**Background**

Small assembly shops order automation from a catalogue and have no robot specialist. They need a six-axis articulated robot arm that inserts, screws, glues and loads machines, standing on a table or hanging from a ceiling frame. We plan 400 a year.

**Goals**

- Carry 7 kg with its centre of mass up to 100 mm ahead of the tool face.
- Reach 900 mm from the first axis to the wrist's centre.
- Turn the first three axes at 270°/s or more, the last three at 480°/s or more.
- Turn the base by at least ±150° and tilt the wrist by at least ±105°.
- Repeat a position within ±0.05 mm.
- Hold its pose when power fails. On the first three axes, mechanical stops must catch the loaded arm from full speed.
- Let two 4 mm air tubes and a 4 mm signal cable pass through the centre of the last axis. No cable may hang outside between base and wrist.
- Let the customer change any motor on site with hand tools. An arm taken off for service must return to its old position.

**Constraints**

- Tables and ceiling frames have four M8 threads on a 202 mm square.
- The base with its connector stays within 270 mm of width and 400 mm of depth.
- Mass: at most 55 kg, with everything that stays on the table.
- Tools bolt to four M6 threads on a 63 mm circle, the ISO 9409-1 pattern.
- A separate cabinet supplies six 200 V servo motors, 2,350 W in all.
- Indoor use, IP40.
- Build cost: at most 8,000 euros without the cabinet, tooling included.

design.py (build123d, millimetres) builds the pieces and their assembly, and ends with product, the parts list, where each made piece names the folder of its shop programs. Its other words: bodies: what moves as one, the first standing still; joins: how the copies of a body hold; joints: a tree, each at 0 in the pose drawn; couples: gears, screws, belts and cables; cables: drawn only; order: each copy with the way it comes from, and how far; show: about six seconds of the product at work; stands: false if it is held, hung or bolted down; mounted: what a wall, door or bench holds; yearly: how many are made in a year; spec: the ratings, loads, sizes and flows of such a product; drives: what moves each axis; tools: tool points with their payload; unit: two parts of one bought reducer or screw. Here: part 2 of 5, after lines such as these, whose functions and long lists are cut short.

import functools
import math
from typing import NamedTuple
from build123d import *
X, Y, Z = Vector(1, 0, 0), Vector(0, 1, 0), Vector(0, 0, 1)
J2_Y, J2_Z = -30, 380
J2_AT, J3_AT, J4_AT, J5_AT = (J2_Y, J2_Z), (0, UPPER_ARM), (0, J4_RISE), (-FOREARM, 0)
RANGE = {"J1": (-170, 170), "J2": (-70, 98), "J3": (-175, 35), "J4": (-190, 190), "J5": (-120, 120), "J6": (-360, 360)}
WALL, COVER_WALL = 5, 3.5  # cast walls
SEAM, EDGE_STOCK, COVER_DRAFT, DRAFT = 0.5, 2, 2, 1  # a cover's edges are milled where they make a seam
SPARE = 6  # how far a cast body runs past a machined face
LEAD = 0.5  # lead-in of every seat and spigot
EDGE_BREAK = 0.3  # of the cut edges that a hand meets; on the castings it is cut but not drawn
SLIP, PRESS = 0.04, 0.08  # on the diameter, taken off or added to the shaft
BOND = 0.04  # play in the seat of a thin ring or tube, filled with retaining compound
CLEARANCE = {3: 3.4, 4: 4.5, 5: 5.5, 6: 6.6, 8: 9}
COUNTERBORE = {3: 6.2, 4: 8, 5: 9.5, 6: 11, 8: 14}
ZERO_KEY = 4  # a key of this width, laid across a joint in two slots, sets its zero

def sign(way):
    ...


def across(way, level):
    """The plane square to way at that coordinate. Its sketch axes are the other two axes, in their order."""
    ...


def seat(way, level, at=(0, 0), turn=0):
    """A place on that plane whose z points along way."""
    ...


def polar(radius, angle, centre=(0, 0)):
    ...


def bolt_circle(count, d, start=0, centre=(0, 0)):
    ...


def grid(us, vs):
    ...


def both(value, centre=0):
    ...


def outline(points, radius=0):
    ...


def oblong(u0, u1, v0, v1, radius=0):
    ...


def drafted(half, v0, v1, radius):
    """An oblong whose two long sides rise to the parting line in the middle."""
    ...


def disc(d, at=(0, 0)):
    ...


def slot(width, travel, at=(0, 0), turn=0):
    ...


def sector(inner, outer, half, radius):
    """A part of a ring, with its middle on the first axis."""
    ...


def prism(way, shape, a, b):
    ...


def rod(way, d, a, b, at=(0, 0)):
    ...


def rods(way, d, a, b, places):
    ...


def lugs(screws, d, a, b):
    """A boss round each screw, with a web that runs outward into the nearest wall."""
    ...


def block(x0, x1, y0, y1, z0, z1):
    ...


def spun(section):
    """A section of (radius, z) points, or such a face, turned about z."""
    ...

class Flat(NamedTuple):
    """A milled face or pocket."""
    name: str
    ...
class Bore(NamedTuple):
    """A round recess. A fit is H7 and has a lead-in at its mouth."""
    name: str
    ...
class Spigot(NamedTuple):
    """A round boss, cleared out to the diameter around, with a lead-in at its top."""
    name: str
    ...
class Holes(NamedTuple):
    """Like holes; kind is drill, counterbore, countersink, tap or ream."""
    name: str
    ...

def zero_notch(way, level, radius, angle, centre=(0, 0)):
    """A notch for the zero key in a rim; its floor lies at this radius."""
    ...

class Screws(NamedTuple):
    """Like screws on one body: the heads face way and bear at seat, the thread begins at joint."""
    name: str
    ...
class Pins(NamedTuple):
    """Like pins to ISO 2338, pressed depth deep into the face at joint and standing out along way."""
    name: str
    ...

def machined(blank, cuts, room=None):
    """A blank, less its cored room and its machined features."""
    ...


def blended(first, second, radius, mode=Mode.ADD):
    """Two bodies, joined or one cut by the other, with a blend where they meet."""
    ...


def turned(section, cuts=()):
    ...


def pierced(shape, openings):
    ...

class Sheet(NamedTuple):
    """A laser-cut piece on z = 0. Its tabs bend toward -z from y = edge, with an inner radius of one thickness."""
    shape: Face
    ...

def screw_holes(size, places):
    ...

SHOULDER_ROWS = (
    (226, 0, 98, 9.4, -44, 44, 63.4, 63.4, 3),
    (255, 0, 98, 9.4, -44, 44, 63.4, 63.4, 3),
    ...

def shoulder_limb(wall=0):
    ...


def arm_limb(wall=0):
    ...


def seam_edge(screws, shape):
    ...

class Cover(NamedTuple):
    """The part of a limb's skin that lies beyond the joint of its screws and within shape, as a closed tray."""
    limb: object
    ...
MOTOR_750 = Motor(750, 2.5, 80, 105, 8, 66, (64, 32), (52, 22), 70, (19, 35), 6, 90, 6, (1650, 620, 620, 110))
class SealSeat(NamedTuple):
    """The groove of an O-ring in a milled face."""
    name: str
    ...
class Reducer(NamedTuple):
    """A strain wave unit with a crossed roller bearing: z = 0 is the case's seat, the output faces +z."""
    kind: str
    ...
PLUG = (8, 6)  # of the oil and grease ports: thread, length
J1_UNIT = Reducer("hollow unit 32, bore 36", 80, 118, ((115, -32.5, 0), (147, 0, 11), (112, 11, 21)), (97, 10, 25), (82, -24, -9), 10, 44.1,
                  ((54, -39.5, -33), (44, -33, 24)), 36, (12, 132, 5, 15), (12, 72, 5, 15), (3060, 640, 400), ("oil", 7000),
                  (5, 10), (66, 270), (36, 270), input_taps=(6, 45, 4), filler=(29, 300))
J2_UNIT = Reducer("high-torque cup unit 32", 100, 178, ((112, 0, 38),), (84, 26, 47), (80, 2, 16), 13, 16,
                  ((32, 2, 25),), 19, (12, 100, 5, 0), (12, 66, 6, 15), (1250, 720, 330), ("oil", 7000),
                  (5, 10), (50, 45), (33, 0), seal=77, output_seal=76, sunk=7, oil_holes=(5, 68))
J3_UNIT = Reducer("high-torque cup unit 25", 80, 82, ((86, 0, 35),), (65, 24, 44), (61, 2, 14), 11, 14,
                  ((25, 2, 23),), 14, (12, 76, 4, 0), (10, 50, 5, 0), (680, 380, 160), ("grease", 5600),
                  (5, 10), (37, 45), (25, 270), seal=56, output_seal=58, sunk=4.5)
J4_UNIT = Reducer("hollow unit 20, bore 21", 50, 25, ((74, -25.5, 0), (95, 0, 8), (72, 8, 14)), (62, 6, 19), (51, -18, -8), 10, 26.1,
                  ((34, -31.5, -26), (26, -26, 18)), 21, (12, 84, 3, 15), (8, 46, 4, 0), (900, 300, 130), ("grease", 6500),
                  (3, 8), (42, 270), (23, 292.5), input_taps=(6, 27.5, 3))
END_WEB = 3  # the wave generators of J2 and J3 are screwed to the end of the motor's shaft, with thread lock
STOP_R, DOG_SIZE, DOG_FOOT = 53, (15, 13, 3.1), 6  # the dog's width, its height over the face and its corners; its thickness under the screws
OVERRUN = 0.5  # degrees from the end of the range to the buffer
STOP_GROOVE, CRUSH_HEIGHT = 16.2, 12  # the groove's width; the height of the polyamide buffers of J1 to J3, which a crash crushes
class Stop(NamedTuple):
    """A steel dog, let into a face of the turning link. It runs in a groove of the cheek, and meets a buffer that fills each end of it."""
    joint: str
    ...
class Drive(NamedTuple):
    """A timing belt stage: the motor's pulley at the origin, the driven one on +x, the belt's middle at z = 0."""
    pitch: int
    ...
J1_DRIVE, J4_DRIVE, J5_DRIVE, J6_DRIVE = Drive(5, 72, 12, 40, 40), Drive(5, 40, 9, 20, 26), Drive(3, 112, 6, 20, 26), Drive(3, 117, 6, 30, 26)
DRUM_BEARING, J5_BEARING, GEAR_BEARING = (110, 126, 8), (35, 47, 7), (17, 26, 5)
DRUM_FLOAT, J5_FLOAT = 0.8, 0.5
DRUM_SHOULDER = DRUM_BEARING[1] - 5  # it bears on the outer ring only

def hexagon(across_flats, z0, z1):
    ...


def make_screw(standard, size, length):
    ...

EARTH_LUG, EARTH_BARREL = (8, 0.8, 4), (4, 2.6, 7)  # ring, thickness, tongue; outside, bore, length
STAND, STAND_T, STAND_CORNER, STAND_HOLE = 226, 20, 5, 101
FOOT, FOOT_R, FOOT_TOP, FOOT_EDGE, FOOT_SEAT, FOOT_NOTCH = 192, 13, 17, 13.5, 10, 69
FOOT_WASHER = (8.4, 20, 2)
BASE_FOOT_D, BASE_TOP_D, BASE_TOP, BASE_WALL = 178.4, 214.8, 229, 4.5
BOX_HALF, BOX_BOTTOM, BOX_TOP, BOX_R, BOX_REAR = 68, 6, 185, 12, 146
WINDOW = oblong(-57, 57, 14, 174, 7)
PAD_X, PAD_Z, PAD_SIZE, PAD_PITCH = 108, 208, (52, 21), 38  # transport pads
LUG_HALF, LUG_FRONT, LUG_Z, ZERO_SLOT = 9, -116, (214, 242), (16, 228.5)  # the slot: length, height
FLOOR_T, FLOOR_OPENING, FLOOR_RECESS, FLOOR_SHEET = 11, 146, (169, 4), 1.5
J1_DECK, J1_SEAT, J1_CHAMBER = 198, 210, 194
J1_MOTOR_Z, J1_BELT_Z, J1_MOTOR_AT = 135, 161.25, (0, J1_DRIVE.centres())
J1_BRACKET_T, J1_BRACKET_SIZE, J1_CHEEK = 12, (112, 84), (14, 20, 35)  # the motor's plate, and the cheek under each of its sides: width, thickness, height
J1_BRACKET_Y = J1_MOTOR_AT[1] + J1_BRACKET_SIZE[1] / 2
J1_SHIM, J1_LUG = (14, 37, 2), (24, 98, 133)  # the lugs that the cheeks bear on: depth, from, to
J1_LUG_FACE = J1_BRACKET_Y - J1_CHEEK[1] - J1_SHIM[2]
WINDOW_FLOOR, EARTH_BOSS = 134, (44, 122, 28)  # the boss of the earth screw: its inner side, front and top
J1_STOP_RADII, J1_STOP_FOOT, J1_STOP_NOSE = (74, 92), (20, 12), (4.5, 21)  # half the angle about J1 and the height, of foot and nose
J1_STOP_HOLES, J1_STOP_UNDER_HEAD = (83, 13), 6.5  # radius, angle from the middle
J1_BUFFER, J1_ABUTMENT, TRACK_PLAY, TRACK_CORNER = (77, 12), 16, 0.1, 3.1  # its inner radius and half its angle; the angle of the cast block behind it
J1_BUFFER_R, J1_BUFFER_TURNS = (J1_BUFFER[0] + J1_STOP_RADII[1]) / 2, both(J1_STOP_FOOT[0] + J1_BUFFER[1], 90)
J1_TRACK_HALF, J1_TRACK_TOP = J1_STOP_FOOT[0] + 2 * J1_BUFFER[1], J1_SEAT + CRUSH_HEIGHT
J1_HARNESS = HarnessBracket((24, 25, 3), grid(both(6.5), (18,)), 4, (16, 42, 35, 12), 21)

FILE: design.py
J1_BUNDLE_Y, J1_HARNESS_Z, J1_HARNESS_BOSS = -36, 10, (17, -62, 18)  # the bracket's seat; its boss on the floor: half width, end, top
J1_HARNESS_Y = J1_BUNDLE_Y - J1_HARNESS.offset()
# The J1 reducer is filled through the breather under the deck cover. Two pipes lead its drain and its level port out of the far side of the base.
# For a ceiling it takes 90 cm3, up to the middle of its wave generator; plain plugs then replace both breathers, and an M6 breather the drain plug, which is on top.
J1_DRAIN, J1_LEVEL, J1_PORT_X, OIL_WAY = (-9, 184), (9, 191), -55, 4
OIL_PIPE, OIL_PLUG = (10, 55, 3), (6, 6)  # outside, length, bore; thread and length of its plug
GASKET_T, GASKET_SQUEEZE, PLATE_T = 1, 0.15, 3
PLATE_IN = BOX_REAR + GASKET_T - GASKET_SQUEEZE
PLATE_OUT = PLATE_IN + PLATE_T
AIR_INLETS, PORT_THREAD, PORT_NUT = grid(both(22), (128,)), 8, (13, 3)
PLATE_OUTLINE = oblong(-BOX_HALF + 0.5, BOX_HALF - 0.5, BOX_BOTTOM + 0.5, BOX_TOP - 0.5, BOX_R)
SOCKET_Z, SOCKET_SIZE, SOCKET_INSERT, SOCKET_DEPTH, HOOD_DEPTH, GLAND = 45, (112, 46), (102, 22), 31, 37, (30, 38, 25)
BOARD_Z, BOARD_SIZE, BOARD_HOLES, STANDOFF = 84, (112, 32, 1.6), grid(both(34), both(11)), (4.2, 8)
BOARD_PLUGS, PLUG_JOINTS = grid(both(47), (8, 0, -8)), ("J1", "J2", "J5", "J3", "J4", "J6")  # the six encoder sockets
BOARD_HEADER, BOARD_CELLS, BOARD_CORNER = (0, -7), grid(both(9), (9,)), 2
BOARD_Y = PLATE_OUT - STANDOFF[1]
HOLDER_Z, HOLDER_SIZE, HOLDER_FLOOR = 157, (58, 33, 12.5), 2
CELL, CELL_BAY, CELL_PITCH = (14.3, 50.3), 14.6, 15.4  # AA to IEC 60086

FOOT_BOLTS = Screws("Foot bolt", "base", 8, 25, Z, FOOT_SEAT + FOOT_WASHER[2], 0, grid(both(83), both(83)))
FOOT_PINS = Pins("Foot pin", "base", 6, 16, Z, 0, 9, [(86, 45), (-86, -45)])
FLOOR_SCREWS = Screws("Floor screw", "base", 4, 8, -Z, FLOOR_RECESS[1] - FLOOR_SHEET, FLOOR_RECESS[1], bolt_circle(6, 157.5), "ISO7380")
J1_UNIT_SCREWS = Screws("J1 reducer screw", "base", 5, 20, Z, J1_SEAT + J1_UNIT.case[1][2], J1_SEAT, J1_UNIT.bolt_holes())
J1_MOTOR_SCREWS = Screws("J1 motor screw", "base", 6, 20, -Z, J1_MOTOR_Z - MOTOR_750.flange, J1_MOTOR_Z, MOTOR_750.holes(J1_MOTOR_AT))
J1_BRACKET_SCREWS = Screws("J1 bracket screw", "base", 6, 35, Y, J1_BRACKET_Y, J1_LUG_FACE, grid(both((J1_BRACKET_SIZE[0] - J1_CHEEK[0]) / 2), (106, 127)))
J1_JACK_SCREWS = Screws("J1 jack screw", "base", 5, 25, Y, J1_LUG_FACE + 25, J1_BRACKET_Y, [(x, 116.5) for x, _ in J1_BRACKET_SCREWS.at[::2]], "ISO4026")
J1_HARNESS_SCREWS = Screws("J1 harness screw", "base", J1_HARNESS.screw, 10, -Z, J1_HARNESS_Z - J1_HARNESS.foot[2], J1_HARNESS_Z,
                           [(x, J1_HARNESS_Y - back) for x, back in J1_HARNESS.holes], "ISO7380")
J1_CASE_PIN = J1_UNIT.case_pin("J1", "base", Z, J1_SEAT)
BASE_EARTH_SCREW = Screws("Base earth screw", "base", 4, 8, Y, WINDOW_FLOOR + EARTH_LUG[1], WINDOW_FLOOR, [(50, 22)])
J1_STOP_SCREWS = Screws("J1 stop screw", "base", 5, 16, Z, J1_SEAT + J1_STOP_UNDER_HEAD, J1_SEAT, [polar(J1_STOP_HOLES[0], turn) for turn in both(J1_STOP_HOLES[1], 90)])
J1_BUFFER_SCREWS = Screws("J1 buffer screw", "base", 3, 16, Z, J1_TRACK_TOP - 3.2, J1_SEAT, [polar(J1_BUFFER_R, turn) for turn in J1_BUFFER_TURNS])
PLATE_SCREWS = Screws("Connector plate screw", "base", 4, 10, Y, PLATE_OUT, BOX_REAR, grid(both(62), (16, 88, 160)), "ISO7380")
SOCKET_SCREWS = Screws("Connector screw", "base", 4, 8, -Y, PLATE_IN, PLATE_OUT, grid(both(48), both(18, SOCKET_Z)))
BOARD_SCREWS = Screws("Board screw", "base", 3, 6, -Y, BOARD_Y - BOARD_SIZE[2], BOARD_Y, [(x, BOARD_Z + z) for x, z in BOARD_HOLES])
HOLDER_SCREWS = Screws("Cell holder screw", "base", 3, 5, -Y, PLATE_IN - HOLDER_FLOOR, PLATE_IN, grid(both(15), (HOLDER_Z,)), "ISO7380")


def stand_cuts():
    corners = grid(both(STAND_HOLE), both(STAND_HOLE))
    counterbores = Holes("Table bolt counterbores", Z, 0, -9, COUNTERBORE[8], corners, "counterbore")
    return [FOOT_BOLTS.tapped_through(-STAND_T), FOOT_PINS.pressed(), counterbores, counterbores.broken(),
            Holes("Table bolt holes", Z, -9, -STAND_T - 0.5, CLEARANCE[8], corners)]


def stand_outline():
    with BuildSketch() as sketch:
        Rectangle(STAND, STAND)
        chamfer(sketch.vertices(), STAND_CORNER)
    return sketch.face()


def make_stand_plate():
    with BuildPart() as plate:
        extrude(stand_outline(), amount=-STAND_T)
        chamfer(plate.edges().group_by(Axis.Z)[-1], LEAD)
    return machined(plate.part, stand_cuts())


def base_cone(inset, z0, z1):
    r0, r1 = (BASE_FOOT_D / 2 + (BASE_TOP_D - BASE_FOOT_D) / 2 * z / BASE_TOP - inset for z in (z0, z1))
    return Solid.make_cone(r0, r1, z1 - z0, Plane((0, 0, z0), x_dir=Y))


def zero_lug(z0, z1):
    with BuildPart() as lug:
        with BuildSketch(across(Y, LUG_FRONT + 20)):
            add(oblong(*both(LUG_HALF + 0.7), z0 - 0.7, z1 + 0.7, 4))
        extrude(amount=20, taper=2)
        fillet(lug.edges().group_by(Axis.Y)[0], 1.5)
    return lug.part


def zero_slot():
    return Flat("Zero slot", -Y, LUG_FRONT + 3, slot(ZERO_KEY, ZERO_SLOT[0] - ZERO_KEY, (0, ZERO_SLOT[1]), 90), 10)


@functools.cache
def base_skin():
    half = FOOT / 2
    with BuildPart() as foot:
        add(prism(Z, drafted(half, 1 - half, half - 1, FOOT_R), -SPARE, 30))
        add(prism(Y, outline([(-half - 1, -SPARE), (half + 1, -SPARE), (half + 1, FOOT_EDGE), (0, FOOT_TOP), (-half - 1, FOOT_EDGE)]), -FOOT, FOOT), mode=Mode.INTERSECT)
    with BuildPart() as skin:
        add(blended(base_cone(0, -SPARE, BASE_TOP + SPARE), prism(Y, drafted(BOX_HALF, BOX_BOTTOM, BOX_TOP, BOX_R), 30, BOX_REAR + SPARE), 5))
        add(foot.part)
        fillet(skin.edges(Select.NEW).filter_by(lambda edge: edge.length > FOOT), 3)
        add(zero_lug(LUG_Z[0], BASE_TOP + SPARE - 2))
        for side in (X, -X):
            with BuildSketch(Plane(side * (PAD_X - 9) + Z * PAD_Z, x_dir=Y, z_dir=side)):
                RectangleRounded(PAD_SIZE[0] + 1, PAD_SIZE[1] + 1, 6)
            extrude(amount=9, taper=3)
    return skin.part


def earth_boss():
    side, front, top = EARTH_BOSS
    return block(side, BOX_HALF + 2, front, WINDOW_FLOOR + 2, FLOOR_T - 1, top)


def bracket_lugs():
    """One on each wall of the box, with stock on its face."""
    inner, (depth, low, high) = J1_BRACKET_SIZE[0] / 2 - J1_CHEEK[0], J1_LUG
    return [prism(X, oblong(J1_LUG_FACE - depth, J1_LUG_FACE + EDGE_STOCK, low, high, 2), side * inner, side * (BOX_HALF + 12)) for side in (1, -1)]


@functools.cache
def base_room():
    half, frame, (boss, end, top) = BOX_HALF - BASE_WALL, WINDOW_FLOOR + 2.5, J1_HARNESS_BOSS
    trough = sector(J1_UNIT.case[0][0] / 2, J1_STOP_RADII[1] + EDGE_STOCK, 180 - J1_TRACK_HALF - J1_ABUTMENT, 4)
    with BuildPart() as room:
        add(base_cone(BASE_WALL, FLOOR_T, J1_DECK))
        add(prism(Y, oblong(-half, half, FLOOR_T + 1, BOX_TOP - BASE_WALL, BOX_R - BASE_WALL), 30, frame))
        add(rod(Z, FLOOR_OPENING, -SPARE, FLOOR_T + 1))
        add([earth_boss(), *bracket_lugs(), *lugs(PLATE_SCREWS, 9, 131, 140)], mode=Mode.SUBTRACT)
        add(prism(Z, oblong(*both(boss), -FOOT / 2, end, 4), FLOOR_RECESS[1] - EDGE_STOCK, top), mode=Mode.SUBTRACT)
        add(prism(Z, Rot(0, 0, -90) * trough, J1_SEAT + EDGE_STOCK + 1, J1_TRACK_TOP + WALL))
    return room.part


def stop_foot(play=0):
    inner, outer = J1_STOP_RADII
    return sector(inner - play, outer + play, J1_STOP_FOOT[0] + math.degrees(play / inner), TRACK_CORNER + play)


def stop_track():
    inner, outer = J1_STOP_RADII
    return Rot(0, 0, 90) * sector(inner - 8, outer + TRACK_PLAY, J1_TRACK_HALF + math.degrees(TRACK_PLAY / inner), TRACK_CORNER)


def base_cuts():
    pads = grid(both(PAD_PITCH / 2), (PAD_Z,))
    notches = [oblong(*sorted((side * FOOT_NOTCH, side * 115)), FOOT_SEAT, 30, 4.2) for side in (1, -1)]
    width, length, _ = J1_HARNESS.foot
    transport = [Holes("Transport threads", way, sign(way) * PAD_X, sign(way) * (PAD_X - 11), 6, pads, "tap") for way in (X, -X)]
    return [
        Flat("Foot", -Z, 0), Bore("Floor recess", -Z, -SPARE, FLOOR_RECESS[1], FLOOR_RECESS[0]), FLOOR_SCREWS.tapped_through(FLOOR_T),
        Holes("Foot bolt holes", -Z, 0, FOOT_TOP, 11, FOOT_BOLTS.at), *FOOT_PINS.mating(),
        Flat("Harness bracket seat", -Z, J1_HARNESS_Z, oblong(*both(width / 2 + 0.5), J1_HARNESS_Y - length - 0.5, J1_HARNESS_Y, 3.2), J1_HARNESS_Z),
        J1_HARNESS_SCREWS.tapped_through(J1_HARNESS_BOSS[2]),
        Flat("Top", Z, BASE_TOP), Bore("Chamber", Z, BASE_TOP + SPARE, J1_TRACK_TOP, J1_CHAMBER),
        Bore("Flange room", Z, J1_TRACK_TOP, J1_SEAT, J1_UNIT.case[1][0] + 2), Flat("Stop track", Z, J1_SEAT, stop_track(), CRUSH_HEIGHT + 1),
        Bore("Reducer seat", Z, J1_SEAT, J1_DECK - 1, J1_UNIT.case[0][0], fit=True),
        J1_UNIT_SCREWS.tapped_through(J1_DECK), J1_CASE_PIN.pressed(), J1_STOP_SCREWS.tapped_through(J1_DECK), J1_BUFFER_SCREWS.tapped(),
        Flat("Rear face", Y, BOX_REAR), Flat("Window", Y, WINDOW_FLOOR, WINDOW), PLATE_SCREWS.tapped(), BASE_EARTH_SCREW.tapped_through(EARTH_BOSS[1]),
        Flat("Bracket seats", Y, J1_LUG_FACE, oblong(*both(J1_BRACKET_SIZE[0] / 2 + 0.5), J1_LUG[1] - 10, J1_LUG[2] + 10, 8.2), 10), J1_BRACKET_SCREWS.tapped(),
        zero_slot(), Holes("Oil pipe holes", -X, -PAD_X, 12 - PAD_X, OIL_PIPE[0] + 1, [J1_DRAIN, J1_LEVEL]),
        *(Flat("Bolt seat", way, sign(way) * FOOT_NOTCH, notch, 40) for way in (X, -X) for notch in notches),
        *transport, *(threads.broken() for threads in transport)]


def make_base():
    return machined(base_skin(), base_cuts(), base_room())


FLOOR_COVER = Sheet(pierced(disc(FLOOR_RECESS[0] - 1), screw_holes(4, FLOOR_SCREWS.at)), FLOOR_SHEET)
GASKET = Sheet(pierced(PLATE_OUTLINE, [oblong(-56.5, 56.5, 14, 174, 12), *screw_holes(4, PLATE_SCREWS.at)]), GASKET_T)
CONNECTOR_PLATE = Sheet(
    pierced(PLATE_OUTLINE, [oblong(*both(SOCKET_INSERT[0] / 2 + 1), *both(SOCKET_INSERT[1] / 2 + 1, SOCKET_Z), 2), *screw_holes(4, PLATE_SCREWS.at + SOCKET_SCREWS.at),
                            *(disc(10.3, at) for at in AIR_INLETS)]),
    PLATE_T, cuts=(Holes("Standoff holes", Z, PLATE_T, -0.5, STANDOFF[0], BOARD_SCREWS.at), Holes("Cell holder threads", Z, PLATE_T, -0.5, 3, HOLDER_SCREWS.at, "tap", True)))


def j1_bracket_outline():
    width, depth = J1_BRACKET_SIZE
    return oblong(*both(width / 2), *both(depth / 2), 3)


def j1_bracket_cheeks():
    (width, depth), (wide, thick, _) = J1_BRACKET_SIZE, J1_CHEEK
    return [oblong(*sorted((side * (width / 2 - wide), side * width)), depth / 2 - thick, depth) & j1_bracket_outline() for side in (1, -1)]


def j1_bracket_cuts():
    rear = J1_BRACKET_SIZE[1] / 2
    front = rear - J1_CHEEK[1] - 0.5
    screws, jacks = ([(x, z - J1_MOTOR_Z) for x, z in group.at] for group in (J1_BRACKET_SCREWS, J1_JACK_SCREWS))
    return [Bore("Motor pilot", -Z, 0, J1_BRACKET_T + 0.5, MOTOR_750.pilot, fit=True),
            Holes("Motor threads", -Z, 0, J1_BRACKET_T + 0.5, MOTOR_750.screw, MOTOR_750.holes(), "tap", True),
            Holes("Screw holes", Y, rear, front, CLEARANCE[J1_BRACKET_SCREWS.size], screws), Holes("Jack threads", Y, rear, front, J1_JACK_SCREWS.size, jacks, "tap", True)]


def make_j1_bracket():
    """z = 0 lies on the motor's flange. A jack screw in each cheek draws the motor back until the belt is tight; then the cheek is screwed down on its shim.
    Plate, cheeks and shims lead the motor's heat into the walls of the base."""
    with BuildPart() as bracket:
        extrude(j1_bracket_outline(), amount=J1_BRACKET_T, dir=Z)
        extrude(j1_bracket_cheeks(), amount=J1_CHEEK[2], dir=-Z)
    return machined(bracket.part, j1_bracket_cuts())


def make_j1_harness_bracket():
    return J1_HARNESS.sheet().part()


def j1_shim():
    """It slides in from below, over the loosened screws; the origin lies on the lower one. Foils of the same shape trim the tension"""
    (width, length, thickness), top = J1_SHIM, J1_LUG[2] - J1_BRACKET_SCREWS.at[0][1]
    return Sheet(pierced(oblong(*both(width / 2), top - length, top, 1), slot(CLEARANCE[J1_BRACKET_SCREWS.size], length, (0, length / 2), 90)), thickness)


def make_j1_shim():
    return j1_shim().part()


def make_floor_cover():
    return FLOOR_COVER.part()


def make_gasket():
    return GASKET.part()


def make_connector_plate():
    return CONNECTOR_PLATE.part()


def stop_block_cuts():
    """The origin lies on J1. The faces of the nose point at it, so that they meet flat."""
    (radius, spread), step, size = J1_STOP_HOLES, J1_STOP_FOOT[1], J1_STOP_SCREWS.size
    holes = [polar(radius, angle) for angle in both(spread)]
    beside = [Rot(0, 0, side * J1_STOP_NOSE[0]) * oblong(0, 2 * radius, *sorted((0, side * radius))) for side in (1, -1)]
    return [*(Flat("Step", Z, step, shape) for shape in beside), Holes("Counterbores", Z, step, J1_STOP_UNDER_HEAD, COUNTERBORE[size], holes, "counterbore"),
            Holes("Screw holes", Z, J1_STOP_UNDER_HEAD, -0.5, CLEARANCE[size], holes)]


def make_stop_block():
    with BuildPart() as stop:
        extrude(stop_foot(), amount=J1_STOP_NOSE[1], dir=Z)
    return machined(stop.part, stop_block_cuts())


def j1_buffer_outline():
    return sector(J1_BUFFER[0], J1_STOP_RADII[1], J1_BUFFER[1], TRACK_CORNER)


def j1_buffer_cuts():
    screw = J1_BUFFER_SCREWS._replace(seat=J1_BUFFER_SCREWS.seat - J1_SEAT, joint=0, at=[(J1_BUFFER_R, 0)])
    return [screw.sunk(CRUSH_HEIGHT - screw.seat), screw.clear()]


def make_j1_buffer():
    with BuildPart() as buffer:
        extrude(j1_buffer_outline(), amount=CRUSH_HEIGHT, dir=Z)
    return machined(buffer.part, j1_buffer_cuts())


def j1_oil_ports():
    """In the reducer's case: both ports lead to the floor of its sump, the upper one by a stand pipe."""
    drain, level = ((y, z - J1_SEAT) for y, z in (J1_DRAIN, J1_LEVEL))
    stand_pipe, sump = J1_PORT_X + OIL_PLUG[1] + 3.5, -J1_UNIT.teeth[0] / 3
    return [Holes("Port threads", -X, J1_PORT_X, J1_PORT_X + OIL_PLUG[1] + 2, OIL_PLUG[0], [drain, level], "tap"),
            Holes("Spot faces", -X, J1_PORT_X - SPARE, J1_PORT_X, OIL_PIPE[0] + 0.5, [drain, level]),
            Holes("Drain way", -X, J1_PORT_X, sump, OIL_WAY, [drain]), Holes("Level way", -X, stand_pipe, sump, OIL_WAY, [(level[0], drain[1])]),
            Holes("Stand pipe", Z, level[1] + OIL_WAY / 2, drain[1] - OIL_WAY / 2 - 0.5, OIL_WAY + 0.5, [(stand_pipe, level[0])])]


PIPE_THREAD = Holes("Plug thread", Z, OIL_PIPE[1], OIL_PIPE[1] - OIL_PLUG[1] - 2, OIL_PLUG[0], [(0, 0)], "tap")


def make_oil_pipe():
    """It bears on z = 0."""
    (d, length, bore), (thread, long) = OIL_PIPE, OIL_PLUG
    with BuildPart() as pipe:
        add([rod(Z, thread, -long, 0), rod(Z, d, 0, length - long), hexagon(d - 1, length - long, length)])
        add([rod(Z, bore, -long, length), *PIPE_THREAD.solids()], mode=Mode.SUBTRACT)
    return pipe.part


@functools.cache
def make_breather():
    """A flush plug with a vent through a filter of sintered bronze."""
    with BuildPart() as plug:
        add(make_screw("ISO4026", *PLUG))
        add(rod(Z, 2, -PLUG[1], 0), mode=Mode.SUBTRACT)
    return plug.part


class HollowPulley(NamedTuple):
    """A one-flanged pulley on a hollow reducer's input, in the reducer's coordinates."""
    drive: Drive
    unit: Reducer
    length: float
    flange: float
    screw_length: float

    def face(self):
        return self.unit.hub[0][1]

    def teeth(self):
        return self.face() - self.length, self.face() - 1.5

    def section(self):
        (z0, z1), r, bore, pilot = self.teeth(), self.drive.outside(self.drive.driven), self.unit.bore / 2, self.unit.hub[0][0] / 2 + SLIP / 2
        top = self.face() + 1.5
        return [(bore + LEAD, z0), (r - LEAD, z0), (r, z0 + LEAD), (r, z1), (self.flange / 2, z1), (self.flange / 2, top),
                (pilot + LEAD, top), (pilot, top - LEAD), (pilot, self.face()), (bore, self.face()), (bore, z0 + LEAD)]

    def screws(self, joint):
        count, circle, size = self.unit.input_taps
        return Screws(f"{joint} pulley screw", f"{joint} input", size, self.screw_length, -Z, self.teeth()[0], self.face(), bolt_circle(count, circle))

    def part(self):
        with BuildPart() as pulley:
            add(turned(self.section(), [self.screws("").clear()]))
            add(self.drive.grooves(self.drive.driven, *self.teeth()), mode=Mode.SUBTRACT)
        return pulley.part


J1_PULLEY, J4_PULLEY = HollowPulley(J1_DRIVE, J1_UNIT, 16, 70, 22), HollowPulley(J4_DRIVE, J4_UNIT, 13, 44, 18)
J1_PULLEY_SCREWS, J4_PULLEY_SCREWS = J1_PULLEY.screws("J1"), J4_PULLEY.screws("J4")


def make_j1_pulley():
    return J1_PULLEY.part()


def make_j4_pulley():
    return J4_PULLEY.part()


SOCKET_THREADS = Holes("Threads", -Z, 0, 9, 4, [(x, z - SOCKET_Z) for x, z in SOCKET_SCREWS.at], "tap")


def make_connector_socket():
    with BuildPart() as socket:
        with BuildSketch():
            RectangleRounded(SOCKET_SIZE[0] + 4, SOCKET_SIZE[1] + 8, 5)
        extrude(amount=5)
        with BuildSketch():
            RectangleRounded(*SOCKET_SIZE, 6)
        extrude(amount=SOCKET_DEPTH - 4)
        with BuildSketch():
            RectangleRounded(*SOCKET_INSERT, 2)
        extrude(amount=-PLATE_T - 3)
        add(SOCKET_THREADS.solids(), mode=Mode.SUBTRACT)
    return socket.part


def make_connector_latch():
    """The locking frame between socket and hood, with a grip at each end."""
    with BuildPart() as latch:
        with BuildSketch(Plane.XY.offset(SOCKET_DEPTH - 4)):
            RectangleRounded(SOCKET_SIZE[0] + 2, SOCKET_SIZE[1] + 2, 5)
        extrude(amount=4)
        for side in (1, -1):
            inner = side * SOCKET_SIZE[0] / 2
            add(prism(X, oblong(-19, 19, SOCKET_DEPTH - 2, SOCKET_DEPTH + HOOD_DEPTH - 6, 5), inner, inner + side * 5))
            add(prism(X, oblong(-14, 14, SOCKET_DEPTH + 7, SOCKET_DEPTH + HOOD_DEPTH - 12, 3), inner + side * 2, inner + side * 6), mode=Mode.SUBTRACT)
    return latch.part


def make_connector_hood():
    d, length, offset = GLAND
    top = SOCKET_DEPTH + HOOD_DEPTH
    with BuildPart() as hood:
        with BuildSketch(Plane.XY.offset(SOCKET_DEPTH)):
            RectangleRounded(*SOCKET_SIZE, 6)
        extrude(amount=HOOD_DEPTH)
        fillet(hood.edges().group_by(Axis.Z)[-1], 4)
        with Locations(*((x, 0, top) for x in both(offset))):
            add(hexagon(d, 0, 8))
            add(spun([(0, 8), (d / 2 - 2, 8), (d / 2 - 2, 15), (d / 2, 15), (d / 2, length - 8), (d / 2 - 5, length), (0, length)]))
    return hood.part


def make_encoder_board():
    with BuildPart() as board:
        with BuildSketch():
            RectangleRounded(*BOARD_SIZE[:2], BOARD_CORNER)
            with Locations(*BOARD_HOLES):
                Circle(1.6, mode=Mode.SUBTRACT)
        extrude(amount=BOARD_SIZE[2])
    return board.part


def make_cell_holder():
    with BuildPart() as holder:
        Box(*HOLDER_SIZE, align=(Align.CENTER, Align.CENTER, Align.MIN))
        wide, middle = (CELL_PITCH + CELL_BAY) / 2, HOLDER_FLOOR + CELL_BAY / 2
        add(rods(X, CELL_BAY, *both(CELL[1] / 2), grid(both(CELL_PITCH / 2), (middle,))), mode=Mode.SUBTRACT)
        for side in (1, -1):  # a slit clip in each side wall snaps over its cell
            add(block(*sorted((side * 7, side * CELL[1] / 2)), *both(wide), middle, 20), mode=Mode.SUBTRACT)
            add(block(*sorted((side * 6, side * 7)), -20, 20, HOLDER_FLOOR, 20), mode=Mode.SUBTRACT)
            add(block(-7, 7, *sorted((side * CELL_PITCH / 2, side * wide)), HOLDER_FLOOR, middle), mode=Mode.SUBTRACT)
        add(block(-7, 7, *both(CELL_PITCH / 2), middle, 20), mode=Mode.SUBTRACT)
        places = [(x, 0) for x, _ in HOLDER_SCREWS.at]
        add(rods(Z, CLEARANCE[3], 0, 20, places) + rods(Z, 7, HOLDER_FLOOR, 20, places), mode=Mode.SUBTRACT)
    return holder.part


def make_cell():
    return turned([(0, 0), (CELL[0] / 2, 0), (CELL[0] / 2, CELL[1] - 1), (2.5, CELL[1] - 1), (2.5, CELL[1]), (0, CELL[1])])


# ---------------------------------------------------------------- Shoulder, in the base's coordinates
SHOULDER_BOTTOM, SHOULDER_FLOOR, J1_BOSS = 232, 240, 244
J1_OUTPUT = J1_SEAT + J1_UNIT.output[2]
RING_Z, RING_WALL, RING_LIP = (230, 237.5), 2, (186, 191, 226)  # the blue ring's lip makes a labyrinth with the base
RING_NOTCH = LUG_HALF + 3.5
CHEEK, DECK_TOP, DECK_R, DECK_FILLET, FORK_EDGE = 80, 280, 170, 22, 2.5
DECK_COVER_D, DECK_SEAT, DECK_OPENING = 98, 269, 84
SUPPORT_X, SUPPORT_Z, SIDE_COVER_X, SIDE_COVER_Z = -62, 245, -100, 300
TUNNEL = (24, 248, 265)  # the harness's way into the support
SPIGOT_BORE = DRUM_BEARING[0] - 8  # the harness's way through both supports
DRUM_D, DRUM_FAR, DRUM_NEAR = 134, -76.2, 79.2  # the running gaps of J2 to J4 are 0.8 wide, so that a 1 mm wire stays out
J2_MOTOR_X, J2_SEAT = 40, 53
J2_OUTPUT = J2_SEAT + J2_UNIT.output[2]
PILOT_DEPTH, J2_STOP_ROOM, J2_OUTPUT_ROOM, J2_SCREW_ROOM, J2_CAP_SEAL = 2, 123, 92, 78, 81
# The dog of J2 lies in the reducer's case, under two of its screws. The upper arm lands on the deck only once a buffer is crushed by 38 degrees.
J2_STOP = Stop("J2", J2_SEAT + J2_UNIT.case[0][2], 255, 26, (J2_UNIT.bolts[1] / 2, 15), crush=56)
# J2 is filled through the breather in the top of the cheek, up to the plug in its cap. The lower oil hole joins that plug's room to the sump; the upper one passes air.
J2_BREATHER_AT, J2_BREATHER_Z = (109, J2_Y), J2_Z + 64
J2_CAP_D, J2_CAP_SEAT, J2_PLUG = 100, 114, polar(28, 234)
CAP_ANGLE = 57
ZERO_PAD, J2_ZERO_R = (92, 16, 12, 4), 65  # x, length, width, height; the floor of the slots in pad and drum
DRUM_RING, RING_SCREW_NOTCH = (116, 131, 3), (6.2, 1.8)  # it shuts the far gap of J2: bore, outside, thickness; the notches for its screws: width, depth
SPIGOT_FOOT, CHEEK_FACED = DRUM_BEARING[0] + 5, DRUM_D + 12  # the cheeks are faced wherever a drum or the elbow runs close to them
LINER_FLANGE, LINER_PLAY, LINER_MOUTH = 3, 0.1, 2.5  # the cable tubes of J1 and J4: thickness of the flange, play in the seat, radius of the mouth there
J1_TUBE = (30, 34, 48, 98)  # bore, outside, flange, length under it
CLAMP_BAR, CLAMP_PITCH, CLAMP_BAND = (78, 14, 2), 66, (42, 10)  # the band of cables behind the bar: width, depth

J1_OUTPUT_SCREWS = Screws("J1 output screw", "shoulder", 5, 16, Z, J1_BOSS, J1_OUTPUT, J1_UNIT.output_holes())

J1_OUTPUT_PIN = J1_UNIT.output_pin("J1", "shoulder", -Z, J1_OUTPUT)
J1_DOG_SEAT = SHOULDER_BOTTOM + J1_STOP_FOOT[1]
SHOULDER_STOP_SCREWS = Screws("Shoulder stop screw", "shoulder", 5, 14, -Z, J1_DOG_SEAT - J1_STOP_UNDER_HEAD, J1_DOG_SEAT, [(x, -y) for x, y in J1_STOP_SCREWS.at])
SHOULDER_EARTH_SCREW = Screws("Shoulder earth screw", "shoulder", 4, 8, Z, J1_BOSS + EARTH_LUG[1], J1_BOSS, [polar(29, 60)])
J1_TUBE_SCREWS = Screws("J1 tube screw", "shoulder", 3, 10, Z, J1_BOSS + LINER_FLANGE, J1_BOSS, bolt_circle(2, 41, 90), "ISO7380")
DRUM_RING_SCREWS = Screws("Drum ring screw", "shoulder", 3, 6, X, DRUM_RING[2] - RING_SCREW_NOTCH[1] - CHEEK, -CHEEK, bolt_circle(6, 123, 5, J2_AT), "ISO7380")
DECK_SCREWS = Screws("Deck cover screw", "shoulder", 3, 10, Z, DECK_SEAT + 3.5, DECK_SEAT, bolt_circle(4, 90, 45))
J2_OUTPUT_SCREWS = Screws("J2 output screw", "shoulder", 6, 18, X, J2_OUTPUT + 7.5, J2_OUTPUT, J2_UNIT.output_holes(J2_AT))
J2_OUTPUT_PIN = J2_UNIT.output_pin("J2", "shoulder", -X, J2_OUTPUT, J2_AT)
J2_CAP_SCREWS = Screws("J2 cap screw", "shoulder", 3, 8, X, J2_CAP_SEAT + 2, J2_CAP_SEAT, bolt_circle(4, 91, CAP_ANGLE, J2_AT))
SUPPORT_SCREWS = Screws("Shoulder support screw", "shoulder", 6, 25, -X, SUPPORT_X - 14, SUPPORT_X, grid(both(34), (264,)) + grid(both(62), (254,)))
SUPPORT_PINS = Pins("Shoulder support pin", "shoulder", 6, 16, -X, SUPPORT_X, 8, grid(both(47), (253,)))
SIDE_COVER_SCREWS = Screws("Shoulder cover screw", "shoulder", 4, 12, -X, SIDE_COVER_X - 4, SIDE_COVER_X,
                           [(-74.5, 328), (42, 330), polar(59, 40, J2_AT), polar(59, 140, J2_AT)])
SHOULDER_CLAMP_SCREWS = Screws("Shoulder clamp screw", "shoulder", 4, 8, -X, SIDE_COVER_X - CLAMP_BAR[2], SIDE_COVER_X, grid(both(CLAMP_PITCH / 2, -8), (316,)), "ISO7380")
SIDE_COVER = Cover(shoulder_limb, oblong(-150, 150, SIDE_COVER_Z, 500), SIDE_COVER_SCREWS)


def deck_gap(wall=0):
    """What lies between the cheeks and over the arched deck."""
    with BuildPart() as gap:
        with BuildSketch(Plane.XY.offset(DECK_TOP - DECK_R)):
            add(oblong(*both(CHEEK + wall), DECK_R - wall, 400, DECK_FILLET + wall))
        revolve(axis=Axis((0, 0, DECK_TOP - DECK_R), X), revolution_arc=180)
    return gap.part


@functools.cache
def shoulder_fork():
    return blended(shoulder_limb(), deck_gap(), FORK_EDGE, Mode.SUBTRACT)


@functools.cache
def shoulder_hollow():
    return shoulder_limb(WALL) - deck_gap(WALL)


@functools.cache
def shoulder_skin():
    x, length, width, height = ZERO_PAD
    with BuildPart() as skin:
        add(shoulder_fork())
        add(zero_lug(SHOULDER_BOTTOM - SPARE + 1, LUG_Z[1]))
        with BuildSketch(Plane((x, J2_Y, J2_Z + DRUM_D / 2 - 2))):
            RectangleRounded(length, width, 3)
        extrude(amount=height + 2, taper=8)
    return skin.part


@functools.cache
def shoulder_room():
    with BuildPart() as room:
        add(shoulder_hollow())
        add(block(SUPPORT_X + 13, 130, -86, 86, SHOULDER_FLOOR, J2_Z - 45), mode=Mode.INTERSECT)
        add([rod(X, J2_STOP_ROOM + 10, 70, 130, J2_AT), rod(Z, J1_UNIT.output[0] + 13, 230, J1_BOSS + 2)], mode=Mode.SUBTRACT)
        add([prism(Z, Rot(0, 0, -90) * stop_foot(WALL + 1), 230, J1_DOG_SEAT + WALL), *rods(Z, 12, 230, 270, SHOULDER_STOP_SCREWS.at)], mode=Mode.SUBTRACT)
        add(rod(Z, DECK_COVER_D + 10, TUNNEL[2], 290), mode=Mode.SUBTRACT)
        add(rods(Z, 10, TUNNEL[2] - 6, 290, DECK_SCREWS.at), mode=Mode.SUBTRACT)
        add(prism(X, oblong(*both(TUNNEL[0]), *TUNNEL[1:], 4), SUPPORT_X - SPARE, -30))
    return room.part


def ring_seat():
    with BuildSketch() as kept:
        Circle(BASE_TOP_D / 2 - RING_WALL - SLIP)
        add(oblong(*both(LUG_HALF + 0.5), -140, 0))
        fillet(kept.vertices().group_by(Axis.Y)[-1], 3.2)
    return pierced(disc(260), kept.face())


def shoulder_cuts():
    return [
        Flat("Underside", -Z, SHOULDER_BOTTOM), Flat("Ring seat", -Z, RING_Z[1], ring_seat()),
        Bore("J1 pilot", -Z, SHOULDER_BOTTOM, J1_OUTPUT, J1_UNIT.output[0], fit=True), J1_OUTPUT_SCREWS.clear(-Z), J1_OUTPUT_PIN.pressed(),
        Flat("Stop seat", -Z, J1_DOG_SEAT, Rot(0, 0, -90) * stop_foot(0.05), J1_STOP_NOSE[1]), SHOULDER_STOP_SCREWS.tapped(),
        Bore("Deck cover seat", Z, DECK_TOP + SPARE, DECK_SEAT, DECK_COVER_D + 2 * SEAM), Bore("Deck opening", Z, DECK_TOP + SPARE, J1_BOSS, DECK_OPENING),
        Bore("Tube seat", Z, J1_BOSS, J1_OUTPUT - 1, J1_TUBE[1], fit=True), DECK_SCREWS.tapped_through(TUNNEL[2] - 6),
        J1_TUBE_SCREWS.tapped_through(J1_OUTPUT), Holes("Way to the J1 breather", Z, J1_BOSS, J1_OUTPUT - 0.5, PLUG[0] + 1, [polar(*J1_UNIT.filler)]),
        Holes("J2 breather seat", Z, J2_BREATHER_Z + SPARE, J2_BREATHER_Z, PLUG[0] + 2, [J2_BREATHER_AT], "counterbore"),
        Holes("J2 breather thread", Z, J2_BREATHER_Z, J2_BREATHER_Z - PLUG[1] - 4, PLUG[0], [J2_BREATHER_AT], "tap"),
        Holes("J2 filler way", Z, J2_BREATHER_Z, J2_Z + J2_SCREW_ROOM / 2 - 1, OIL_WAY, [J2_BREATHER_AT]),
        SHOULDER_EARTH_SCREW.tapped_through(J1_OUTPUT), Flat("J2 zero slot", Z, J2_Z + J2_ZERO_R, slot(ZERO_KEY, ZERO_PAD[1] + 4, (ZERO_PAD[0] - 8, J2_Y)), 10),
        Flat("Support seat", -X, SUPPORT_X, oblong(-150, 150, SUPPORT_Z, 500)), SUPPORT_SCREWS.tapped_through(SUPPORT_X + 13), SUPPORT_PINS.pressed(),
        Flat("Cheek", -X, CHEEK, disc(CHEEK_FACED, J2_AT), SPARE), Bore("Stop room", -X, CHEEK - SPARE, J2_STOP.face + 1, J2_STOP_ROOM, J2_AT),
        Bore("Output room", -X, J2_STOP.face + 1, J2_OUTPUT - PILOT_DEPTH, J2_OUTPUT_ROOM, J2_AT), J2_STOP.groove(J2_AT),
        Bore("J2 pilot", -X, J2_OUTPUT - PILOT_DEPTH, J2_OUTPUT, J2_UNIT.output[0], J2_AT, True), J2_OUTPUT_PIN.pressed(J2_OUTPUT_SCREWS.seat),
        Bore("Cap seat", X, 130, J2_CAP_SEAT, J2_CAP_D + 2 * SEAM, J2_AT), Bore("Screw room", X, 130, J2_OUTPUT_SCREWS.seat, J2_SCREW_ROOM, J2_AT),
        Holes("Oil way", X, J2_OUTPUT_SCREWS.seat, J2_OUTPUT - 0.5, J2_UNIT.centre, [J2_AT]), J2_OUTPUT_SCREWS.clear(), J2_CAP_SCREWS.tapped(),
        Holes("Oil holes", X, J2_OUTPUT_SCREWS.seat, J2_OUTPUT - 0.5, J2_UNIT.oil_holes[0], J2_UNIT.oil_ways(J2_AT)),
        SealSeat("O-ring groove", X, J2_CAP_SEAT, J2_CAP_SEAL, J2_AT), zero_slot()]


def make_shoulder():
    return machined(shoulder_skin(), shoulder_cuts(), shoulder_room())


@functools.cache
def shoulder_support_skin():
    with BuildPart() as skin:
        add(shoulder_fork())
        add(block(-150, SUPPORT_X + SPARE, -150, 150, SUPPORT_Z - SPARE, 500), mode=Mode.INTERSECT)
        add(rod(X, SPIGOT_FOOT, -CHEEK - 1, SUPPORT_X + SPARE, J2_AT))
    return skin.part


@functools.cache
def shoulder_support_room():
    half = TUNNEL[0]
    with BuildPart() as room:
        add(shoulder_hollow())
        add(prism(X, outline([(-half, TUNNEL[1]), (half, TUNNEL[1]), (half, 276), (120, 290), (120, 500), (-120, 500), (-120, 290), (-half, 276)], 4),
                  -150, SUPPORT_X + SPARE), mode=Mode.INTERSECT)
        add(lugs(SIDE_COVER_SCREWS, 12, -150, -CHEEK) + rods(X, 11, -150, -CHEEK, SHOULDER_CLAMP_SCREWS.at), mode=Mode.SUBTRACT)
        add(rod(X, SPIGOT_BORE - 2 * EDGE_STOCK, -CHEEK - 10, SUPPORT_X + SPARE, J2_AT))
    return room.part


def spigot_cuts(end, bearing, wall, centre):
    """A support's spigot for the inner ring, and its bore, which is chamfered at both ends."""
    return [Spigot("Bearing spigot", X, end, bearing - DRUM_FLOAT, DRUM_BEARING[0] - SLIP, DRUM_BEARING[0] + 20, centre),
            Bore("Cable way", X, end, wall - 1.5, SPIGOT_BORE, centre, True), Bore("Cable way's outer end", -X, wall, wall + 1, SPIGOT_BORE, centre, True)]


def shoulder_support_cuts():
    return [
        Flat("Joint face", X, SUPPORT_X), Flat("Lower edge", X, -112, oblong(-150, 150, 200, SUPPORT_Z + 0.3)),
        *spigot_cuts(SUPPORT_X, DRUM_FAR, -CHEEK - WALL, J2_AT), *SUPPORT_PINS.mating(), SUPPORT_SCREWS.clear(X),
        Flat("Cheek", X, -CHEEK, pierced(disc(CHEEK_FACED, J2_AT), disc(SPIGOT_FOOT, J2_AT)), SPARE), DRUM_RING_SCREWS.tapped(),
        SIDE_COVER.recess("Cover seat"), SUPPORT_SCREWS.sunk(35), SIDE_COVER_SCREWS.tapped(), SHOULDER_CLAMP_SCREWS.tapped()]


def make_shoulder_support():
    return machined(shoulder_support_skin(), shoulder_support_cuts(), shoulder_support_room())


def drum_ring():
    """The ring as it is cut, and the notches that are milled across it."""
    (bore, d, thickness), (width, depth) = DRUM_RING, RING_SCREW_NOTCH
    holes = [(y - J2_Y, z - J2_Z) for y, z in DRUM_RING_SCREWS.at]
    notches = [Flat("Screw notch", Z, thickness - depth, slot(width, d - bore, (u, v), math.degrees(math.atan2(v, u)))) for u, v in holes]
    return Sheet(pierced(disc(d), [disc(bore), *screw_holes(DRUM_RING_SCREWS.size, holes)]), thickness), notches


def make_drum_ring():
    sheet, notches = drum_ring()
    return machined(sheet.part(), notches)


def make_j2_buffer():
    with BuildPart() as buffer:
        extrude(J2_STOP.crush_outline(), amount=CRUSH_HEIGHT, dir=Z)
    return buffer.part


def make_shoulder_cover():
    return machined(SIDE_COVER.skin(), SIDE_COVER.cuts(), SIDE_COVER.room())


def deck_arch(inset, d):
    with BuildPart() as arch:
        with BuildSketch(Plane.XY.offset(DECK_SEAT - SPARE)):
            Circle((d + 2 * SPARE * math.tan(math.radians(COVER_DRAFT))) / 2)
        extrude(amount=30, taper=COVER_DRAFT)
        add(rod(X, 2 * (DECK_R - inset), -CHEEK, CHEEK, (0, DECK_TOP - DECK_R)), mode=Mode.INTERSECT)
    return arch.part


def deck_cover_skin():
    return deck_arch(0, DECK_COVER_D + 2 * EDGE_STOCK)


def deck_cover_room():
    return deck_arch(COVER_WALL, DECK_OPENING - 4)


def deck_cover_cuts():
    return [Flat("Joint face", -Z, DECK_SEAT), DECK_SCREWS.sunk(10), DECK_SCREWS.clear(-Z), seam_edge(DECK_SCREWS, disc(DECK_COVER_D))]


def make_deck_cover():
    return machined(deck_cover_skin(), deck_cover_cuts(), deck_cover_room())


def ring_section():
    big, (inner, outer, low) = BASE_TOP_D / 2, RING_LIP
    return [(inner / 2, low), (outer / 2, low), (outer / 2, RING_Z[0]), (big - EDGE_BREAK, RING_Z[0]), (big, RING_Z[0] + EDGE_BREAK),
            (big, RING_Z[1] - EDGE_BREAK), (big - EDGE_BREAK, RING_Z[1]), (big - RING_WALL + LEAD, RING_Z[1]),
            (big - RING_WALL, RING_Z[1] - LEAD), (big - RING_WALL, SHOULDER_BOTTOM), (inner / 2, SHOULDER_BOTTOM)]


RING_CUTS = [Flat("Notch for the zero lug", Z, RING_Z[0] - 0.5, oblong(*both(RING_NOTCH), -125, -102, 3.2))]


def make_labyrinth_ring():
    return turned(ring_section(), RING_CUTS)


def liner(tube, screws):
    """A cable tube of acetal, on which the harness slides. Its flange stands on z = 0, and both its mouths are rounded."""
    (bore, d, flange, length), wall = tube, (tube[1] - tube[0]) / 2
    r, outside = bore / 2, (d - LINER_PLAY) / 2
    with BuildSketch() as section:
        Polygon((r, -length), (outside, -length), (outside, 0), (flange / 2, 0), (flange / 2, LINER_FLANGE), (r, LINER_FLANGE), align=None)
        for end, radius in ((-length, 0.75 * wall), (LINER_FLANGE, LINER_MOUTH)):
            fillet(section.vertices().sort_by_distance((r, end))[0], radius)
    return section.face(), [screws._replace(way=Z, seat=LINER_FLANGE, joint=0).clear()]


def make_j1_tube():
    return turned(*liner(J1_TUBE, J1_TUBE_SCREWS))


def cap_section(d, rows, seat_x):
    """A round cover whose dome continues the crown of the cheek; z = 0 is its seat."""
    half, crown, front, rear = rows[-1][2:6]
    radius = ((rear - front) ** 2 / 4 + crown ** 2) / (2 * crown)
    top, r = half + crown - seat_x, d / 2

    def dome(at):
        return at, top - radius + math.sqrt(radius ** 2 - at ** 2)
    with BuildSketch() as section:
        with BuildLine():
            Polyline(dome(0), (0, 0), (r - LEAD, 0), (r, LEAD), (r, dome(r)[1] - LEAD), dome(r - LEAD))
            RadiusArc(dome(r - LEAD), dome(0), -radius)
        make_face()
    return section.face()


def cap_cuts(screws, centre, plug):
    own = screws._replace(way=Z, seat=screws.seat - screws.joint, joint=0, at=[(y - centre[0], z - centre[1]) for y, z in screws.at])
    return [own.sunk(6), own.clear(), Holes("Plug thread", Z, 8, 0, PLUG[0], [plug], "tap", True)]


def j2_cap():
    return cap_section(J2_CAP_D, SHOULDER_ROWS, J2_CAP_SEAT), cap_cuts(J2_CAP_SCREWS, J2_AT, J2_PLUG)


def make_j2_cap():
    return turned(*j2_cap())


def make_slotted_plug():
    (d, length), edge = PLUG, 0.7
    with BuildPart() as plug:
        add(rod(Z, d, -length, 0))
        chamfer(plug.edges().filter_by(GeomType.CIRCLE), edge)
        add(block(-d, d, *both(0.6), -2, 0), mode=Mode.SUBTRACT)
    return plug.part


# A bar across the cable way; a tie through its two slots holds the harness to it.
CABLE_CLAMP = Sheet(pierced(slot(CLAMP_BAR[1], CLAMP_PITCH), [*screw_holes(4, grid(both(CLAMP_PITCH / 2), (0,))),
                                                              *(oblong(*both(2, u), *both(3), 0.5) for u in both(CLAMP_BAND[0] / 2))]), CLAMP_BAR[2])


def make_cable_clamp():
    return CABLE_CLAMP.part()


# ---------------------------------------------------------------- Upper arm: the origin is on J2, z points to J3
ARM_GAP, CROTCH_Z, CROTCH_R = 62, 260, 50
FOREARM_SWEEP = (78.5, 146, RANGE["J3"][1] + OVERRUN + 32)  # what the forearm's corners sweep as J4 turns, with J3 driven into its buffer: radius, from, angle
ARM_CHEEK = oblong(-130, 140, CROTCH_Z + CROTCH_R, 560)  # the flat of both cheeks, which is faced
ELBOW_DRUM_D, ELBOW_HALF, J3_ZERO_R = 138, 61.2, 66.5
ARM_SPLIT_X, ARM_SPLIT_Z, PANEL_X = -50.5, 85, 79
PANEL_OUTLINE = outline([(-90, 221), (110, 239), (110, 393), (-90, 365)])
J3_MOTOR_X, J3_SEAT = 30, 40
J3_OUTPUT = J3_SEAT + J3_UNIT.output[2]
J3_CAP_D, J3_CAP_SEAT, J3_PLUG = 89, 96, polar(19, 240)
J3_CASE_ROOM, J3_OUTPUT_ROOM, J3_SCREW_ROOM, J3_CAP_SEAL = 92, 71, 64, 67
J3_STOP = Stop("J3", ELBOW_HALF, 160, 20, (STOP_R, 9), crush=39)  # in the end of the elbow's drum
# The groove of J3 is open toward the reducer, so each buffer is pressed into a pocket in its floor. Under load its back bears on the groove's end.
J3_BUFFER_WIDTH, J3_BUFFER_INNER, J3_BUFFER_CORNER, J3_BUFFER_SINK = 15.8, 47.5, 3.1, 2  # across its round end; its inner radius; its corners; the pocket's depth
J3_BUFFER_HEIGHT = CRUSH_HEIGHT + J3_BUFFER_SINK
J2_MOTOR_TURN, J3_MOTOR_TURN = 60, 120  # their sockets lie beside the harness
J2_BOLTS = [at for at in J2_UNIT.bolt_holes() if all(math.dist(at, hole) > 1 for hole in J2_STOP.holes(J2_STOP.angle))]
J2_CASE_CUTS = [J2_UNIT.counterbores(J2_BOLTS), J2_STOP.dog_seat(Z, J2_UNIT.case[0][2])]

J2_MOTOR_SCREWS = Screws("J2 motor screw", "upper arm", 6, 20, -X, J2_MOTOR_X - MOTOR_750.flange, J2_MOTOR_X, MOTOR_750.holes(turn=J2_MOTOR_TURN))
J2_UNIT_SCREWS = Screws("J2 reducer screw", "upper arm", 5, 40, X, J2_STOP.face - J2_UNIT.sunk, J2_SEAT, J2_BOLTS)
J2_DOG_SCREWS = J2_STOP.dog_screws("upper arm", 50, J2_SEAT)
J2_CASE_PIN = J2_UNIT.case_pin("J2", "upper arm", X, J2_SEAT)
J3_OUTPUT_PIN = J3_UNIT.output_pin("J3", "upper arm", -X, J3_OUTPUT, J3_AT)
J2_END_SCREW = Screws("J2 shaft screw", "J2 rotor", 6, 14, Z, MOTOR_750.shaft[1] + END_WEB, MOTOR_750.shaft[1], [(0, 0)])
J3_OUTPUT_SCREWS = Screws("J3 output screw", "upper arm", 5, 16, X, J3_OUTPUT + 6.5, J3_OUTPUT, J3_UNIT.output_holes(J3_AT))
J3_CAP_SCREWS = Screws("J3 cap screw", "upper arm", 3, 8, X, J3_CAP_SEAT + 2, J3_CAP_SEAT, bolt_circle(4, 79, CAP_ANGLE, J3_AT))
ARM_SUPPORT_SCREWS = Screws("Elbow support screw", "upper arm", 5, 16, -X, ARM_SPLIT_X - 6.5, ARM_SPLIT_X,
                            [(-25, 112), (-23, 160), (-26, 210), (-33, 258), (66, 112), (67, 160), (68, 210), (70, 260)])
ARM_SUPPORT_PINS = Pins("Elbow support pin", "upper arm", 5, 12, -X, ARM_SPLIT_X, 6, [(-24, 135), (68, 185)])
PANEL_SCREWS = Screws("Arm panel screw", "upper arm", 4, 12, X, PANEL_X + 3.5, PANEL_X, [(-23, 235), (62, 243), (60, 377), (-41, 363)])
ARM_COVER_SCREWS = Screws("Arm cover screw", "upper arm", 4, 12, -X, -PANEL_SCREWS.seat, -PANEL_X,
                          PANEL_SCREWS.at[:2] + [(69, 360), (-49, 355), polar(60, 45, J3_AT), polar(60, 135, J3_AT)])
ARM_CLAMP_SCREWS = Screws("Arm clamp screw", "upper arm", 4, 8, -X, -PANEL_X - CLAMP_BAR[2], -PANEL_X, grid(both(CLAMP_PITCH / 2, 12), (335,)), "ISO7380")
ARM_PANEL = Cover(arm_limb, PANEL_OUTLINE, PANEL_SCREWS)
ARM_COVER = Cover(arm_limb, outline([(-90, 221), (110, 239), (110, 550), (-90, 550)]), ARM_COVER_SCREWS)


def crotch(wall=0):
    return prism(Y, oblong(*both(ARM_GAP + wall), CROTCH_Z - wall, 700, CROTCH_R + wall), -120, 120)


def forearm_sweep(wall=0):
    """The front lip of the crotch is cut back to it."""
    radius, start, angle = FOREARM_SWEEP
    r, near = radius + wall, start - wall / 2
    return Pos(0, *J3_AT) * Rot(angle, 0, 0) * seat(-Y, 0, J4_AT) * spun([(0, near - 30), (r - 30, near - 30), (r, near), (r, 300), (0, 300)])


@functools.cache
def arm_fork():
    return blended(arm_limb(), crotch(), FORK_EDGE, Mode.SUBTRACT) - forearm_sweep()


@functools.cache
def arm_hollow():
    return arm_limb(WALL) - crotch(WALL) - forearm_sweep(WALL)


def split_lugs(d, a, b):
    """Ribs along the front and rear wall that take the support's screws and pins."""
    places = ARM_SUPPORT_SCREWS.at + ARM_SUPPORT_PINS.at
    return [prism(X, slot(d, 20, (y + math.copysign(10, y), z)), a, b) for y, z in places]


@functools.cache
def upper_arm_skin():
    return blended(arm_fork(), rod(X, DRUM_D, DRUM_FAR - SPARE, DRUM_NEAR + SPARE), 4)


@functools.cache
def upper_arm_room():
    inner = DRUM_FAR + DRUM_BEARING[2] + WALL
    with BuildPart() as room:
        add(arm_hollow())
        add([rod(X, DRUM_D - 6, J2_MOTOR_X - 2, 90), rod(X, DRUM_D - 6, -90, inner)], mode=Mode.SUBTRACT)
        add(rod(X, DRUM_D - 2 * WALL, inner, J2_MOTOR_X - 2))
        add([prism(X, outline([(-90, 357), (110, 385), (110, 550), (-90, 550)]), 0, 120), block(-120, ARM_SPLIT_X + WALL, -90, 110, 68, ARM_SPLIT_Z + WALL)], mode=Mode.SUBTRACT)
        add(lugs(PANEL_SCREWS, 13, ARM_GAP, 120) + split_lugs(13, -120, ARM_SPLIT_X + 16), mode=Mode.SUBTRACT)
    return room.part


def j3_buffer_outline(press=PRESS):
    inner = J3_BUFFER_INNER - press / 2
    with BuildSketch() as buffer:
        add(J3_STOP.crush_outline(J3_BUFFER_WIDTH + press))
        Circle(inner, mode=Mode.SUBTRACT)
        fillet([corner for corner in buffer.vertices() if corner.Y < 1 or math.hypot(corner.X, corner.Y) < inner + 1], J3_BUFFER_CORNER + press / 2)
    return buffer.face()


def j3_buffer_seats():
    pocket = j3_buffer_outline(0)
    return [Flat("Buffer seat", -X, J3_STOP.floor() + J3_BUFFER_SINK, Pos(J3_AT) * Rot(0, 0, end) * shape, J3_BUFFER_SINK)
            for end, shape in zip(J3_STOP.ends(), (-pocket.mirror(Plane.XZ), pocket))]


def upper_arm_cuts():
    drum_end, bearing, case_end = disc(DRUM_D + 30), DRUM_FAR + DRUM_BEARING[2], J3_SEAT + J3_UNIT.case[0][2] + 1
    return [
        Flat("Far end of the drum", -X, DRUM_FAR, drum_end), Flat("Support seat", -X, ARM_SPLIT_X, oblong(-120, 130, ARM_SPLIT_Z, 560)),
        Bore("Bearing seat", -X, DRUM_FAR, bearing, DRUM_BEARING[1] + BOND, fit=True), Bore("Motor way", -X, DRUM_FAR - SPARE, bearing + WALL + 1, DRUM_SHOULDER),
        Bore("Motor seat", -X, bearing + WALL, J2_MOTOR_X, 107),
        ARM_SUPPORT_SCREWS.tapped(), ARM_SUPPORT_PINS.pressed(),
        Flat("Cheek", -X, ARM_GAP, ARM_CHEEK, SPARE), Bore("Case room", -X, ARM_GAP - 4, case_end, J3_CASE_ROOM, J3_AT),
        J3_STOP.groove(J3_AT, J3_CASE_ROOM - 1), *j3_buffer_seats(),
        Bore("Output room", -X, case_end, J3_OUTPUT - PILOT_DEPTH, J3_OUTPUT_ROOM, J3_AT),
        Bore("J3 pilot", -X, J3_OUTPUT - PILOT_DEPTH, J3_OUTPUT, J3_UNIT.output[0], J3_AT, True), J3_OUTPUT_PIN.pressed(J3_OUTPUT_SCREWS.seat),
        zero_notch(-X, ARM_GAP + 6, J3_ZERO_R, 0, J3_AT),
        Flat("Near end of the drum", X, DRUM_NEAR, drum_end), Bore("Reducer seat", X, DRUM_NEAR, J2_SEAT, J2_UNIT.case[0][0], fit=True),
        Bore("Motor pilot", X, J2_SEAT, J2_MOTOR_X - 3, MOTOR_750.pilot, fit=True), zero_notch(X, DRUM_NEAR - 6, J2_ZERO_R, 90),
        J2_UNIT_SCREWS._replace(at=J2_UNIT.bolt_holes()).tapped_through(J2_MOTOR_X - 2), J2_MOTOR_SCREWS.tapped_through(J2_SEAT, X), J2_CASE_PIN.pressed(),
        ARM_PANEL.recess("Panel seat"), PANEL_SCREWS.tapped(), Holes("Fixture holes", X, PANEL_X + 2, ARM_GAP - 0.5, 3.3, PANEL_SCREWS.at),
        Bore("Cap seat", X, 112, J3_CAP_SEAT, J3_CAP_D + 2 * SEAM, J3_AT), Bore("Screw room", X, 112, J3_OUTPUT_SCREWS.seat, J3_SCREW_ROOM, J3_AT),
        Holes("Grease way", X, J3_OUTPUT_SCREWS.seat, J3_OUTPUT - 0.5, J3_UNIT.centre, [J3_AT]), J3_OUTPUT_SCREWS.clear(), J3_CAP_SCREWS.tapped(),
        SealSeat("O-ring groove", X, J3_CAP_SEAT, J3_CAP_SEAL, J3_AT)]


def make_upper_arm():
    return machined(upper_arm_skin(), upper_arm_cuts(), upper_arm_room())


@functools.cache
def elbow_support_skin():
    with BuildPart() as skin:
        add(arm_fork())
        add(block(-150, ARM_SPLIT_X + SPARE, -150, 150, ARM_SPLIT_Z - SPARE, 600), mode=Mode.INTERSECT)
        add(rod(X, SPIGOT_FOOT, -ARM_GAP - 1, ARM_SPLIT_X + SPARE, J3_AT))
    return skin.part
